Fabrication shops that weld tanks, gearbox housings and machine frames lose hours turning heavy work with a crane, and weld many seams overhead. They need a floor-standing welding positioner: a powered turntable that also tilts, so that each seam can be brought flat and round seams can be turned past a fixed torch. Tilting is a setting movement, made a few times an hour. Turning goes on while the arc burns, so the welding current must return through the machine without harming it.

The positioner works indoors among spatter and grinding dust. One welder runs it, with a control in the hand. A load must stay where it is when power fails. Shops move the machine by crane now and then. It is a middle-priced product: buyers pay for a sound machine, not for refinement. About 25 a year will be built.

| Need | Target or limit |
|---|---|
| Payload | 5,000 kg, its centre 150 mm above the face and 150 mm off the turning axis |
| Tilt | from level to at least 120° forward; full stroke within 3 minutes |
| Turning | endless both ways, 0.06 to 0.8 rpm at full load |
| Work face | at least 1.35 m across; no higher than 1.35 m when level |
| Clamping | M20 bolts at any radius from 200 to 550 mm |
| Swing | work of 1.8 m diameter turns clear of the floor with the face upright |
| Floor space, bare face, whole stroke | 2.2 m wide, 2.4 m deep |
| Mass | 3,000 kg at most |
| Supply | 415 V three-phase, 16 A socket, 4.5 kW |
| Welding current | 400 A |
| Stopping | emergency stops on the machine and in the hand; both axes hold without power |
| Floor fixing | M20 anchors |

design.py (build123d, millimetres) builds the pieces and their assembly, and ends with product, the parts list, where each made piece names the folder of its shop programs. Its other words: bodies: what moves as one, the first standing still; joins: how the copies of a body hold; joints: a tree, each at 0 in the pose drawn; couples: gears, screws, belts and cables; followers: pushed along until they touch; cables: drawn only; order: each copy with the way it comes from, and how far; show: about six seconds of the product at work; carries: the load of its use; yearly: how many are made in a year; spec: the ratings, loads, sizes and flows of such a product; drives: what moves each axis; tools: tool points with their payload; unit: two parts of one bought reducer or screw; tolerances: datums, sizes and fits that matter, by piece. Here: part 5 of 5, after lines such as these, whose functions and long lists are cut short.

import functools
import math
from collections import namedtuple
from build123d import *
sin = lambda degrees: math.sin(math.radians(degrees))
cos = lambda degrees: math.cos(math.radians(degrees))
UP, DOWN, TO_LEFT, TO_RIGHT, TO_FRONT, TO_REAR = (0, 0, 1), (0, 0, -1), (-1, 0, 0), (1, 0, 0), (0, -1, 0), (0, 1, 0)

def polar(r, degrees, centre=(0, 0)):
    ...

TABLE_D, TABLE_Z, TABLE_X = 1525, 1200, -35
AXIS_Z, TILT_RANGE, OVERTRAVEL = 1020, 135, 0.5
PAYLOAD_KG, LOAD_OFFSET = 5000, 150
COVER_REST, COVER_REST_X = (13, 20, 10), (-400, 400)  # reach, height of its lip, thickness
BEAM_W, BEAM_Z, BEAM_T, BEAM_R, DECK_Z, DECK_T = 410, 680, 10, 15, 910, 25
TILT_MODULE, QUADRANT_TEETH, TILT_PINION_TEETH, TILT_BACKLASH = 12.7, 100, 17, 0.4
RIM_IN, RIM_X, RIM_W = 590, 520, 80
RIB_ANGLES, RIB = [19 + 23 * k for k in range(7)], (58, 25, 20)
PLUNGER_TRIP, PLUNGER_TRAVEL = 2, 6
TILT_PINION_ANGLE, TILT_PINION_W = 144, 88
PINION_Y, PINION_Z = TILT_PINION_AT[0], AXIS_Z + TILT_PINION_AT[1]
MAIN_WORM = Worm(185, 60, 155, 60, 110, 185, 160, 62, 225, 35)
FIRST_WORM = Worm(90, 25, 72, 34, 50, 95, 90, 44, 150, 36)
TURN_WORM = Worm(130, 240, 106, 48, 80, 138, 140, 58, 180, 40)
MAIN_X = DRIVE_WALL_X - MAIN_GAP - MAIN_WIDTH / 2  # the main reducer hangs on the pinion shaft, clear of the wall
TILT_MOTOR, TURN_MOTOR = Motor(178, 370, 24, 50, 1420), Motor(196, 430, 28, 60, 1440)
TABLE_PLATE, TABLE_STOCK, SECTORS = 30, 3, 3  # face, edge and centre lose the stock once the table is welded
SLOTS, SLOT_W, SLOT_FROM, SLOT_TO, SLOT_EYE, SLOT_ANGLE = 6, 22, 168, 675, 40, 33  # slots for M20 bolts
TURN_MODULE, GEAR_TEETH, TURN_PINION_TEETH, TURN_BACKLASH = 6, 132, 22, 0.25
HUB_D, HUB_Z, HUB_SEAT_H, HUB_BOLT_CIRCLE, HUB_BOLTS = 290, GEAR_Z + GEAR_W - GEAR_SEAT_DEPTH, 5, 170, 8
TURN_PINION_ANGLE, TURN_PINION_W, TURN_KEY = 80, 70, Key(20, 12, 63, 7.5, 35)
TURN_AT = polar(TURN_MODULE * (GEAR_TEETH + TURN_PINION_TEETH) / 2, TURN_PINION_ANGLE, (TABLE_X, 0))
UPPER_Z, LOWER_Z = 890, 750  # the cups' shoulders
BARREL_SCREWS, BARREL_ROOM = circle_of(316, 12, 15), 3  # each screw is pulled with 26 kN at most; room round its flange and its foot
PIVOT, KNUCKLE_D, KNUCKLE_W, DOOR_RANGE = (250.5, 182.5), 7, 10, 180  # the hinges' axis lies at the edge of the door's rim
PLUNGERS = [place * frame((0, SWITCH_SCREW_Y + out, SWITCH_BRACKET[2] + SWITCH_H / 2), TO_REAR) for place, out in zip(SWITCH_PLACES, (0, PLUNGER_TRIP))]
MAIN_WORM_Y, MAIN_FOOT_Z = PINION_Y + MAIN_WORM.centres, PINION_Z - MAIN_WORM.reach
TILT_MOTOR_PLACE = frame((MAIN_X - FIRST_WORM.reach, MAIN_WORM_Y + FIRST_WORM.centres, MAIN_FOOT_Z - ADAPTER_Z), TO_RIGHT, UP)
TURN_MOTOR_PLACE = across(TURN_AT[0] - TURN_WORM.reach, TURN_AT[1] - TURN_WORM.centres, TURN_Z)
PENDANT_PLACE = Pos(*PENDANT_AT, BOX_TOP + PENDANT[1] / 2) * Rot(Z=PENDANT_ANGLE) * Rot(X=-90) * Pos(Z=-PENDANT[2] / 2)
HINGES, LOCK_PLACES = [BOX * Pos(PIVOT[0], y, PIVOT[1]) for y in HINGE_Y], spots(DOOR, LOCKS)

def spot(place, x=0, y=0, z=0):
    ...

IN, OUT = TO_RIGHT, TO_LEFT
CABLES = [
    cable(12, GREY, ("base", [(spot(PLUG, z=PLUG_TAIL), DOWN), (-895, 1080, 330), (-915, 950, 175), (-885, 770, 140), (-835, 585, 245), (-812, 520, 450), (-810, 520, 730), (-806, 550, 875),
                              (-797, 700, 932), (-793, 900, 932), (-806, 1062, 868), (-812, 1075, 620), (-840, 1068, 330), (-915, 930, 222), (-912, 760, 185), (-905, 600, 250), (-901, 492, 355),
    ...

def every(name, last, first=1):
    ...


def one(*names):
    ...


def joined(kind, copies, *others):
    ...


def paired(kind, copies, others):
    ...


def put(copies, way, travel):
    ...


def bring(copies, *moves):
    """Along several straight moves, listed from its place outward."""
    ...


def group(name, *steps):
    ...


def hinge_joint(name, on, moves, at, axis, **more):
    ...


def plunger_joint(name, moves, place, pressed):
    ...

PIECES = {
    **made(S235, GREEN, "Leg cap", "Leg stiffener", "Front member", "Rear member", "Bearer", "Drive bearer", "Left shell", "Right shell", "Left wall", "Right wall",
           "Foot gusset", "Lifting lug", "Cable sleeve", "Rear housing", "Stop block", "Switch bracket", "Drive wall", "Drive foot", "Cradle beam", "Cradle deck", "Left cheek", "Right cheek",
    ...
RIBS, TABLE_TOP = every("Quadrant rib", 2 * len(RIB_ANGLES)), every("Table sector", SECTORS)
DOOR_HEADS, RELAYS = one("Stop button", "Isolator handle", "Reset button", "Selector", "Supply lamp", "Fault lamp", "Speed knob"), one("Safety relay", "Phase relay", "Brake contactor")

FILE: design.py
BODIES = {
    "base": one("Left leg"),
    "cradle": [*one("Cradle beam", "Cradle deck", "Left end plate", "Right end plate", "Left cradle boss", "Right cradle boss", "Spindle housing", "Left cheek", "Right cheek", "Guard bracket", "Guard floor", "Guard plate",
                    "Left pin", "Right pin", "Quadrant web", "Quadrant rim", "Rim end block", "Rating plate", "Return tag", "Guard ring", "Pinion hood", "Hood floor", "Hood lid", "Motor cover", "Rotation reducer case",
                    "Rotation motor stator", "Upper bearing cup", "Lower bearing cup", "Upper seal", "Lower seal", "Spindle cap", "Brush holder", "Return bar", "Return washer", "Return bolt", "Return nut"),
               *RIBS, *every("Pin keeper", 2), *every("Keeper bolt", 8), *every("Stop lug", 2), *every("Quadrant bolt", 12), *every("Quadrant dowel", 2), *every("Guard foot", 5),
               *every("Beam diaphragm", 2), *every("Housing screw", len(BARREL_SCREWS)), *every("Clamp screw", 6, 5),
               *every("Guard wing", 2), *every("Guard screw", 5), *every("Motor cover screw", 6), *every("Rotation reducer bolt", 8), *every("Motor bolt", 8, 5), *every("Cap bolt", 6), *every("Holder screw", 2),
               *every("Brush spring", 2), *every("Brush", 2), *every("Insulator", 2), *every("Bar screw", 2), "Elbow gland-1", "Cable clamp-3", "Grease nipple-4"],
    "table": [*one("Spindle", "Bearing collar", "Bearing shim", "Bearing retainer", "Table gear", "Table hub", "Table rim", "Centre plug", "Plug screw", "Upper bearing cone", "Lower bearing cone", "Return ring"),
              *TABLE_TOP, *every("Table rib", SLOTS), *every("Hub screw", HUB_BOLTS), *every("Hub dowel", 2), *every("Retainer screw", 4), *every("Ring screw", 2)],
    "tilt pinion": [*one("Pinion shaft", "Tilt pinion", "Pinion key", "Main reducer hub", "Main reducer wheel", "Bearing unit insert", "Inner unit insert", "Reducer spacer", "Shaft end plate"),
                    *every("Reducer key", 2), *every("End plate bolt", 2)],
    "tilt worm": one("Main reducer worm", "First reducer wheel"),
    "tilt rotor": one("Tilt motor rotor", "First reducer worm"),
    "rotation pinion": one("Rotation pinion", "Rotation reducer wheel"),
    "rotation rotor": one("Rotation motor rotor", "Rotation reducer worm"),
    "level plunger": ["Switch plunger-1"],
    "full tilt plunger": ["Switch plunger-2"],
    "door": [*one("Box door", "Door gasket", "Stop collar", "Isolator switch", "Loom clip", "Door key", "Key ring"), *DOOR_HEADS, *every("Hinge leaf", 2), *every("Door lock", 2), *every("Lock nut", 2),
             *every("Legend plate", 2), *every("Contact block", 6), "Earth stud-2", "Earth lug-2", "Earth washer-2", "Earth nut-2"],
    **{f"lock {k}": [f"Lock barrel-{k}", f"Lock cam-{k}", f"Cam screw-{k}"] for k in (1, 2)},
}

# The welds are MAG fillets and corner welds, but for the butt welds between the table's sectors and in its rim, and the groove welds of the cradle's bosses
# Base, cradle, quadrant and table are stress relieved before they are machined, which no step lists
JOINS = [
    *joined("weld", "Left leg-1", *every("Leg cap", 2), *every("Leg stiffener", 2), "Left shell-1", "Foot gusset-1"),
    *joined("weld", "Right leg-1", *every("Leg cap", 4, 3), *every("Leg stiffener", 4, 3), "Right shell-1", "Foot gusset-2"),
    *joined("weld", one("Front member", "Rear member"), *one("Left leg", "Right leg", "Bearer", "Drive bearer", "Left wall", "Right wall")),
    *joined("weld", "Left shell-1", "Left wall-1", "Trunnion boss-1", "Lug pad-1", "Foot gusset-1", "Cable sleeve-1"),
    *joined("weld", "Drive bearer-1", *every("Leg stiffener", 6, 5)),
    *joined("weld", "Right shell-1", "Right wall-1", "Stop block-1", "Trunnion boss-2", "Lug pad-2", "Foot gusset-2"), *paired("weld", every("Lug pad", 2), every("Lifting lug", 2)),
    *joined("weld", "Left wall-1", "Trunnion boss-1", "Rear housing-1", "Cable sleeve-1"),
    *joined("weld", "Right wall-1", "Trunnion boss-2", "Rear housing-1", "Stop block-1"),
    *joined("weld", "Drive wall-1", "Drive foot-1", "Arm pin-1", "Drive tie-1"), *joined("weld", "Rear member-1", *every("Cover rest", 2)),
    *joined("weld", one("Cradle beam", "Cradle deck"), *one("Left end plate", "Right end plate", "Left cheek", "Right cheek"), *every("Beam diaphragm", 2)),
    *joined("weld", "Cradle beam-1", "Cradle deck-1", "Guard bracket-1"),
    *paired("weld", one("Left end plate", "Right end plate"), one("Left cradle boss", "Right cradle boss")),
    *joined("weld", "Quadrant web-1", "Quadrant rim-1", *RIBS, *every("Stop lug", 2), "Rim end block-1"), *joined("weld", "Quadrant rim-1", *RIBS),
    *joined("weld", "Guard ring-1", "Guard floor-1", "Guard plate-1", *every("Guard foot", 2)), *joined("weld", "Tilt guard-1", *every("Guard foot", 7, 6)),
    *joined("weld", [*every("Guard wing", 2), "Pinion hood-1"], "Hood floor-1", "Hood lid-1"),
    *joined("weld", "Guard wing-1", "Pinion hood-1", "Guard foot-3"), *joined("weld", "Guard wing-2", "Pinion hood-1", *every("Guard foot", 5, 4)),
    *joined("weld", TABLE_TOP, "Table hub-1", "Table rim-1"), *paired("weld", TABLE_TOP, TABLE_TOP[1:] + TABLE_TOP[:1]),
    *paired("weld", every("Table rib", SLOTS), [sector for sector in TABLE_TOP for _ in range(SLOTS // SECTORS)]),
    *joined("weld", every("Table rib", SLOTS), "Table hub-1", "Table rim-1"),
    *joined("weld", "Box body-1", "Box top-1", "Box floor-1"), *joined("weld", "Box door-1", *every("Hinge leaf", 2)),
    *joined("press", "Trunnion boss-1", *every("Trunnion bush", 2)), *joined("press", "Trunnion boss-2", *every("Trunnion bush", 4, 3)),
    *joined("press", "Pinion shaft-1", *one("Tilt pinion", "Inner unit insert")), *joined("press", "Rotation reducer wheel-1", "Rotation pinion-1"),
    *joined("press", "Right wall-1", *every("Unit dowel", 2), *every("Tie dowel", 2)), *joined("press", "Drive wall-1", *every("Unit dowel", 4, 3)),
    *joined("press", "Spindle housing-1", *one("Upper bearing cup", "Lower bearing cup", "Upper seal")), *joined("press", "Spindle cap-1", "Lower seal-1"),
    *joined("press", "Spindle-1", "Upper bearing cone-1", "Lower bearing cone-1"), *joined("press", "Table gear-1", *every("Hub dowel", 2)),
    *joined("press", "Cable sleeve-1", *every("Sleeve grommet", 2)), *joined("press", "Drive bearer-1", *every("Foot dowel", 2)), *joined("press", "Quadrant web-1", *every("Quadrant dowel", 2)),
    *joined("press", "Box floor-1", "Earth stud-1"), *joined("press", "Box door-1", "Earth stud-2"), *joined("press", "Backplate-1", *every("Card standoff", 4)),
    *joined("glue", "Cradle beam-1", "Rating plate-1", "Return tag-1"), *joined("glue", "Box door-1", "Door gasket-1", "Loom clip-1"), *joined("glue", "Box body-1", "Loom clip-2"),
    *joined("snap", "Rail-1", *one("Breaker", "Control breaker", "Main contactor", "Tilt contactors", "Overload relay")), *joined("snap", "Rail-2", "Terminal strip-1", "Control strip-1", *RELAYS),
    *joined("clamp", "Plug clip-1", "Supply plug-1"), *joined("rests", "Pendant-1", "Box top-1"), *joined("linked", "Key ring-1", "Stop button-1", "Door key-1"),
]

radial = lambda angle, way=1: (0, -way * cos(angle), -way * sin(angle))
onto_right_wall = lambda copies: bring(copies, (-110, 0, 0), (0, -1400, 0))
ORDER = [
    group("frame", "Front member-1", put("Left leg-1", TO_LEFT, 100), put("Right leg-1", TO_RIGHT, 100), put(one("Bearer", "Drive bearer"), UP, 160), put("Rear member-1", UP, 160),
          put(every("Leg stiffener", 2) + every("Leg stiffener", 6, 5), TO_LEFT, 100), put(every("Leg stiffener", 4, 3), TO_RIGHT, 100), put(["Leg cap-1", "Leg cap-3"], TO_FRONT, 30), put(["Leg cap-2", "Leg cap-4"], TO_REAR, 30),
          put(one("Left wall", "Right wall"), UP, 30), put("Rear housing-1", UP, 450), put("Left shell-1", TO_LEFT, 120),
          group("right shell", "Right shell-1", put("Stop block-1", TO_LEFT, 110)), put("@right shell", TO_RIGHT, 200),
          put(["Trunnion boss-1", "Lug pad-1", "Cable sleeve-1"], TO_LEFT, 160), put(["Trunnion boss-2", "Lug pad-2"], TO_RIGHT, 160), put(every("Foot gusset", 2), TO_FRONT, 200),
          put("Lifting lug-1", TO_LEFT, 30), put("Lifting lug-2", TO_RIGHT, 30), put(every("Cover rest", 2), TO_REAR, 20)),
    {"put": ["@frame"]},
    put(["Trunnion bush-2", "Trunnion bush-3"], TO_LEFT, 80), put(["Trunnion bush-1", "Trunnion bush-4"], TO_RIGHT, 80),
    put(every("Grease nipple", 2), TO_FRONT, 20), put("Jig plug-1", TO_LEFT, 20), put("Jig plug-2", TO_RIGHT, 20), put("Sleeve grommet-1", TO_LEFT, 20), put("Sleeve grommet-2", TO_RIGHT, 20),

    put(["Bearing unit housing-1", "Bearing unit insert-1"], TO_LEFT, 80), put(every("Bearing washer", 4), TO_LEFT, 50), bring(every("Bearing bolt", 4), (-80, 0, 0), (0, -1100, 0)),
    put(every("Unit dowel", 2), TO_LEFT, 60),
    group("pinion shaft", "Pinion shaft-1", put("Pinion key-1", radial(TILT_PINION_ANGLE, -1), 30), put("Tilt pinion-1", TO_RIGHT, 160)), put("@pinion shaft", TO_LEFT, 80),
    group("drive stand", "Drive foot-1", put("Drive wall-1", UP, 30), put(one("Arm pin", "Drive tie"), TO_RIGHT, 80), put(one("Inner unit housing", "Inner unit insert"), TO_RIGHT, 80),
          put(every("Inner unit washer", 4), TO_RIGHT, 70), put(every("Inner unit bolt", 4), TO_RIGHT, 60), put(every("Unit dowel", 4, 3), TO_RIGHT, 90)),
    put("@drive stand", TO_LEFT, 300), onto_right_wall(every("Tie bolt", 3)), put(every("Foot bolt", 4), UP, 60),
    bring(every("Foot nut", 4), (0, 0, -28), (-100, 0, 0), (0, 0, 200), (0, -1500, 0)), put(every("Foot dowel", 2), UP, 40), onto_right_wall(every("Tie dowel", 2)),
    put("Reducer spacer-1", TO_LEFT, 230), put("Reducer key-1", radial(TILT_PINION_ANGLE, -1), 30), put("Reducer key-2", radial(TILT_PINION_ANGLE), 30),
    group("tilt drive", {"put": one("Main reducer case", "Main reducer hub", "Main reducer wheel", "Main reducer worm")},
          put(one("First reducer case", "First reducer wheel", "First reducer worm"), DOWN, 160),
          *[bring(copy, (0, 0, 33), (way * 200, 0, 0)) for copy, way in zip(every("Adapter bolt", 4), (-1, -1, 1, 1))],
          put(one("Tilt motor stator", "Tilt motor rotor"), TO_LEFT, 70), put(every("Motor bolt", 4), TO_RIGHT, 30)),
    put("@tilt drive", TO_LEFT, 220), put("Shaft end plate-1", TO_LEFT, 30), put(every("End plate bolt", 2), TO_LEFT, 40),
    put("Arm bush-1", TO_LEFT, 50), put("Arm washer-1", TO_LEFT, 20), put("Arm bolt-1", TO_LEFT, 40),
    onto_right_wall(every("Switch bracket", 2)), onto_right_wall(every("Bracket screw", 4)), *[onto_right_wall([f"Limit switch-{k}", f"Switch plunger-{k}"]) for k in (1, 2)],
    onto_right_wall(every("Switch screw", 4)), onto_right_wall(every("Cable clip", 4)), onto_right_wall(every("Cleat screw", 7, 4)),
    group("tilt guard", "Tilt guard-1", put(every("Guard foot", 7, 6), TO_RIGHT, 50), put("Grease nipple-3", radial(TILT_PINION_ANGLE), 20)),
    bring("@tilt guard", [240 * v for v in radial(TILT_PINION_ANGLE)], (0, 700, 0)), bring("Guard screw-6", (-210, 0, 0), (0, -1400, 0)), onto_right_wall("Guard screw-7"),
    put(every("Cable clamp", 2), TO_RIGHT, 30), put(every("Clamp screw", 4), TO_RIGHT, 45), put(every("Cable cleat", 3), UP, 30), put(every("Cleat screw", 3), UP, 20),

    group("quadrant", "Quadrant web-1", put("Quadrant rim-1", TO_LEFT, 100),
          put(RIBS[:len(RIB_ANGLES)] + ["Rim end block-1"], TO_LEFT, 60), put(RIBS[len(RIB_ANGLES):] + every("Stop lug", 2), TO_RIGHT, 90)),
    # The deck's seats are cut before bracket and end plates are welded on, while the beam still fits the router
    group("cradle", "Cradle beam-1", put(every("Beam diaphragm", 2), UP, 240), put("Cradle deck-1", UP, 30), put(one("Left cheek", "Right cheek"), TO_REAR, 420), put("Guard bracket-1", TO_FRONT, 30),
          put("Left end plate-1", TO_LEFT, 30), put("Right end plate-1", TO_RIGHT, 30), put("Left cradle boss-1", TO_LEFT, 50), put("Right cradle boss-1", TO_RIGHT, 50),
          put("@quadrant", TO_RIGHT, 160), put(every("Quadrant bolt", 12), TO_LEFT, 65), put(every("Quadrant dowel", 2), TO_RIGHT, 70),
          put("Spindle housing-1", UP, 280), put(every("Housing screw", len(BARREL_SCREWS)), UP, 70),
          group("rotation drive", {"put": one("Rotation reducer case", "Rotation reducer wheel", "Rotation reducer worm")},
                put(one("Rotation motor stator", "Rotation motor rotor"), TO_LEFT, 80),
                bring(every("Motor bolt", 6, 5), (28, 0, 0), (0, 0, 250)), bring(every("Motor bolt", 8, 7), (28, 0, 0), (0, 0, -150)),
                put("Rotation pinion-1", UP, 80)),
          put("@rotation drive", DOWN, 430), put(every("Rotation reducer bolt", 8), UP, 50),
          put(["Elbow gland-1", "Cable clamp-3"], TO_LEFT, 30), put(every("Clamp screw", 6, 5), TO_LEFT, 45),
          put("Motor cover-1", (0, 0.7, -0.7), 340), put(every("Motor cover screw", 3), DOWN, 20), put(every("Motor cover screw", 6, 4), TO_REAR, 20),
          put(one("Rating plate", "Return tag"), TO_FRONT, 10),

          # The upper cone is shrunk on at the bench and passes through the seal. The gear is lowered into mesh in plain sight, and the table comes last.
          put("Upper bearing cup-1", UP, 90), put("Upper seal-1", UP, 30),
          group("spindle", "Spindle-1", put("Bearing collar-1", DOWN, 240), put("Upper bearing cone-1", DOWN, 240)), put("@spindle", UP, 270),
          put(one("Lower bearing cup", "Lower bearing cone"), DOWN, 90), put("Bearing shim-1", DOWN, 60), put("Bearing retainer-1", DOWN, 60), put(every("Retainer screw", 4), DOWN, 80),
          put("Return ring-1", DOWN, 20), put(every("Ring screw", 2), DOWN, 40),
          put("Table gear-1", UP, 90),
          group("brush gear", "Spindle cap-1", put("Brush holder-1", UP, 80), put(every("Holder screw", 2), DOWN, 30), put(every("Brush spring", 2), UP, 70), put(every("Brush", 2), UP, 60),
                put("Lower seal-1", UP, 30)),
          put("@brush gear", DOWN, 40), put(every("Cap bolt", 6), DOWN, 35),
          group("return terminal", "Return bar-1", put("Return washer-1", DOWN, 10), put("Return bolt-1", DOWN, 35), put("Return nut-1", UP, 25)),
          put(every("Insulator", 2), DOWN, 20), put("@return terminal", DOWN, 30), put(every("Bar screw", 2), DOWN, 25),
          group("rear guard", "Hood floor-1", put(every("Guard wing", 2), UP, 20), put("Pinion hood-1", UP, 160), put("Hood lid-1", UP, 20), put(every("Guard foot", 5, 3), DOWN, 40),
                put("Grease nipple-4", (*polar(1, TURN_PINION_ANGLE), 0), 20)),
          bring("@rear guard", (*polar(540, TURN_PINION_ANGLE), 0), (0, 400, 0)), put(every("Guard screw", 5, 3), UP, 200),
          group("table", "Table sector-1", put("Table sector-2", UP, 40), put("Table sector-3", UP, 40), put("Table hub-1", DOWN, 20), put("Table rim-1", DOWN, 20), put(every("Table rib", SLOTS), DOWN, 130)),
          put("@table", UP, 60), put(every("Hub screw", HUB_BOLTS), UP, 240), put(every("Hub dowel", 2), UP, 210), put("Centre plug-1", UP, 40), put("Plug screw-1", UP, 50)),
    put("@cradle", radial(TILT_PINION_ANGLE, -1), 1100), put(every("Thrust washer", 2), TO_FRONT, 160), put("Left pin-1", TO_LEFT, 220), put("Right pin-1", TO_RIGHT, 290),
    bring("Pin keeper-1", (20, 0, 0), (0, -900, 0)), bring("Pin keeper-2", (-20, 0, 0), (0, -900, 0)),
    bring(every("Keeper bolt", 4), (40, 0, 0), (0, -900, 0)), bring(every("Keeper bolt", 8, 5), (-40, 0, 0), (0, -900, 0)),
    group("front guard", "Guard floor-1", put("Guard ring-1", UP, 20), put("Guard plate-1", UP, 20), put(every("Guard foot", 2), DOWN, 40)),
    put("@front guard", (*polar(1, TURN_PINION_ANGLE + 180), 0), 850), bring(every("Guard screw", 2), (0, 0, 60), (0, -700, 0)),

    group("box", "Box body-1", put("Box top-1", UP, 20), put("Box floor-1", DOWN, 20), put("Earth stud-1", DOWN, 20), put("Earth lug-1", UP, 20), put("Earth washer-1", UP, 20), put("Earth nut-1", UP, 20),
          put("Box fan-1", TO_REAR, 30), put("Filter mat-1", TO_FRONT, 20), put(["Fan filter-1", *every("Gland", 3)], TO_FRONT, 20), put(every("Fan screw", 4), TO_FRONT, 25), put(every("Gland", 5, 4), DOWN, 20),
          put("Filter mat-2", TO_REAR, 20), put("Fan filter-2", TO_REAR, 20), put(every("Fan screw", 8, 5), TO_REAR, 25), put(every("Filter nut", 4), TO_FRONT, 20),
          put(every("Gland nut", 3), TO_REAR, 20), put(every("Gland nut", 5, 4), UP, 20), put("Plug clip-1", TO_REAR, 20), bring("Clip screw-1", (0, -100, 0), (-150, 0, 0)),
          put("Loom clip-2", OUT, 60)),
    put("Load chart-1", OUT, 10), put(every("Chart screw", 4), OUT, 15), put("@box", OUT, 30), put(every("Pillar", 4), OUT, 220), put("Earth lug-3", OUT, 220), put("Earth washer-3", OUT, 220), put("Earth screw-1", OUT, 220),
    group("panel", "Backplate-1", put(every("Card standoff", 4), IN, 20), put(one("Inverter", "Transformer", "Logic card") + every("Rail", 2), OUT, 20),
          put(every("Panel screw", 8) + every("Rail screw", 4) + every("Card screw", 4), OUT, 15),
          put(one("Breaker", "Control breaker", "Main contactor", "Tilt contactors", "Overload relay", "Terminal strip", "Control strip") + RELAYS, OUT, 20)),
    put("@panel", OUT, 220), put(every("Backplate screw", 4), OUT, 20),
    group("door", "Box door-1", put(["Door hinge-1", "Hinge leaf-1"], IN, 30), put(["Door hinge-2", "Hinge leaf-2"], IN, 30), put("Earth stud-2", OUT, 20),
          put(["Earth lug-2", "Loom clip-1"], IN, 25), bring("Door gasket-1", (1, 0, 0), (60, 0, 0)), put("Earth washer-2", IN, 20), put("Earth nut-2", IN, 20),
          put(["Stop collar-1", *every("Legend plate", 2)], OUT, 10), put(DOOR_HEADS, OUT, 25), put(["Isolator switch-1", *every("Contact block", 6)], IN, 25),
          *[put([f"Door lock-{k}", f"Lock barrel-{k}"], OUT, 30) for k in (1, 2)], put(every("Lock nut", 2), IN, 30), put(every("Lock cam", 2), IN, 20), put(every("Cam screw", 2), IN, 20)),
    put("@door", OUT, 80), put(every("Hinge screw", 4), TO_FRONT, 15), put("Door key-1", DOWN, 20), {"put": ["Key ring-1"], "in_place": "opened"}, put("Supply plug-1", UP, 90),
    group("pendant", "Pendant-1", put("Stop button-2", tuple(Plane(PENDANT_PLACE).z_dir), 30)), put("@pendant", UP, 30),
    group("drive cover", "Drive cover-1", put(every("Cover handle", 2), TO_REAR, 20), put(every("Handle screw", 4), TO_FRONT, 20)),
    bring("@drive cover", (0, 0, COVER_REST[1] + 2), (0, 40, 0)), put(every("Drive cover screw", 8), TO_REAR, 20),
]

TILT_RATIO, TURN_RATIO = QUADRANT_TEETH / TILT_PINION_TEETH, GEAR_TEETH / TURN_PINION_TEETH
LOAD = PAYLOAD_KG * 9.81

product = {
    "name": "Two-axis welding positioner, 5 tonnes",
    "yearly": 25,
    "pieces": PIECES,
    "bodies": BODIES,
    "joins": JOINS,
    "joints": [
        hinge_joint("tilt", "base", "cradle", (0, 0, AXIS_Z), TO_RIGHT, range=[0, TILT_RANGE]),
        hinge_joint("rotation", "cradle", "table", (TABLE_X, 0, UPPER_Z), UP),
        hinge_joint("tilt pinion", "base", "tilt pinion", (RIM_X, PINION_Y, PINION_Z), TO_RIGHT),
        hinge_joint("tilt worm", "base", "tilt worm", (MAIN_X, MAIN_WORM_Y, MAIN_FOOT_Z), UP),
        hinge_joint("tilt rotor", "base", "tilt rotor", spot(TILT_MOTOR_PLACE), TO_RIGHT),
        hinge_joint("rotation pinion", "cradle", "rotation pinion", (*TURN_AT, DECK_Z), UP),
        hinge_joint("rotation rotor", "cradle", "rotation rotor", spot(TURN_MOTOR_PLACE), TO_RIGHT),
        plunger_joint("level switch", "level plunger", PLUNGERS[0], PLUNGER_TRIP),
        plunger_joint("full tilt switch", "full tilt plunger", PLUNGERS[1], 0),
        hinge_joint("door", "base", "door", spot(HINGES[0]), UP, range=[0, DOOR_RANGE], holds_by="hand", after={"lock 1": 90, "lock 2": 90}),
        *[hinge_joint(f"lock {k}", "door", f"lock {k}", spot(place), OUT, range=[0, 90], holds_by=[f"Door lock-{k}", f"Lock barrel-{k}"]) for k, place in enumerate(LOCK_PLACES, 1)],
    ],
    "followers": [{"joint": name, "between": [f"Switch plunger-{k}", f"Stop lug-{k}"], "toward": 1} for k, name in enumerate(("level switch", "full tilt switch"), 1)],
    "couples": [
        {"follows": "tilt pinion", "drive": "tilt", "ratio": -TILT_RATIO, "between": one("Tilt pinion", "Quadrant rim")},
        {"follows": "tilt worm", "drive": "tilt pinion", "ratio": MAIN_WORM.ratio, "between": one("Main reducer worm", "Main reducer wheel"), "unit": True},
        {"follows": "tilt rotor", "drive": "tilt worm", "ratio": FIRST_WORM.ratio, "between": one("First reducer worm", "First reducer wheel"), "unit": True},
        {"follows": "rotation pinion", "drive": "rotation", "ratio": -TURN_RATIO, "between": one("Rotation pinion", "Table gear")},
        {"follows": "rotation rotor", "drive": "rotation pinion", "ratio": TURN_WORM.ratio, "between": one("Rotation reducer worm", "Rotation reducer wheel"), "unit": True},
    ],
    # Tilt: 10.1 N m x 25 x 0.72 x 60 x 0.45 is more than the main reducer's 4200 N m, which x 100/17 x 0.95 sets the rating.
    # Its peak is where the clutch slips: 200 N m x 60 x 0.45 = 5400 N m at the reducer, which bears 5900 for a moment.
    # Rotation: 14.6 N m x 240 x 0.5 is more than the reducer's 1500 N m, which x 6 x 0.95 sets the rating; the inverter's current limit sets the peak, 1.4 times as much.
    # Its worm doesn't lock itself. The brake's 20 N m hold 7400 N m / 1440 = 5.1 N m with no help from friction.
    "drives": [
        {"joint": "tilt", "by": one("Tilt motor stator", "Tilt motor rotor"), "rated": 23400, "peak": 30000, "speed": 6 * TILT_MOTOR.rpm / (FIRST_WORM.ratio * MAIN_WORM.ratio * TILT_RATIO), "brake": True},
        {"joint": "rotation", "by": one("Rotation motor stator", "Rotation motor rotor"), "rated": 8500, "peak": 12000, "speed": 6 * TURN_MOTOR.rpm / (TURN_WORM.ratio * TURN_RATIO), "brake": True},
    ],
    "tools": [{"on": "Table sector-1", "at": [TABLE_X, LOAD_OFFSET, TABLE_Z + LOAD_OFFSET], "payload_kg": PAYLOAD_KG}],
    "carries": [{"on": TABLE_TOP, "newtons": LOAD}],
    # Hub and gear are a matched pair: their dowel holes are reamed in one pass, once both are screwed to the spindle
    "tolerances": {"together": [["Table hub", "Table gear"]]},
    "cables": CABLES,
    "order": ORDER,
    "show": [{"move": {"tilt": 45, "rotation": 60}, "seconds": 1.2}, {"move": {"rotation": 240}, "seconds": 1.5, "steady": True}, {"move": {"tilt": TILT_RANGE}, "seconds": 1.5},
             {"move": {"rotation": 360}, "seconds": 1, "steady": True}, {"move": {"tilt": 0}, "seconds": 1.8}],
    "spec": {"grams": 2600000, "size": [1900, 2000, TABLE_Z], "volts": 415, "watts": 4500,
             "loads": [{"joint": "tilt", "newton_metres": 17400}, {"joint": "rotation", "newton_metres": 7400}]},
}
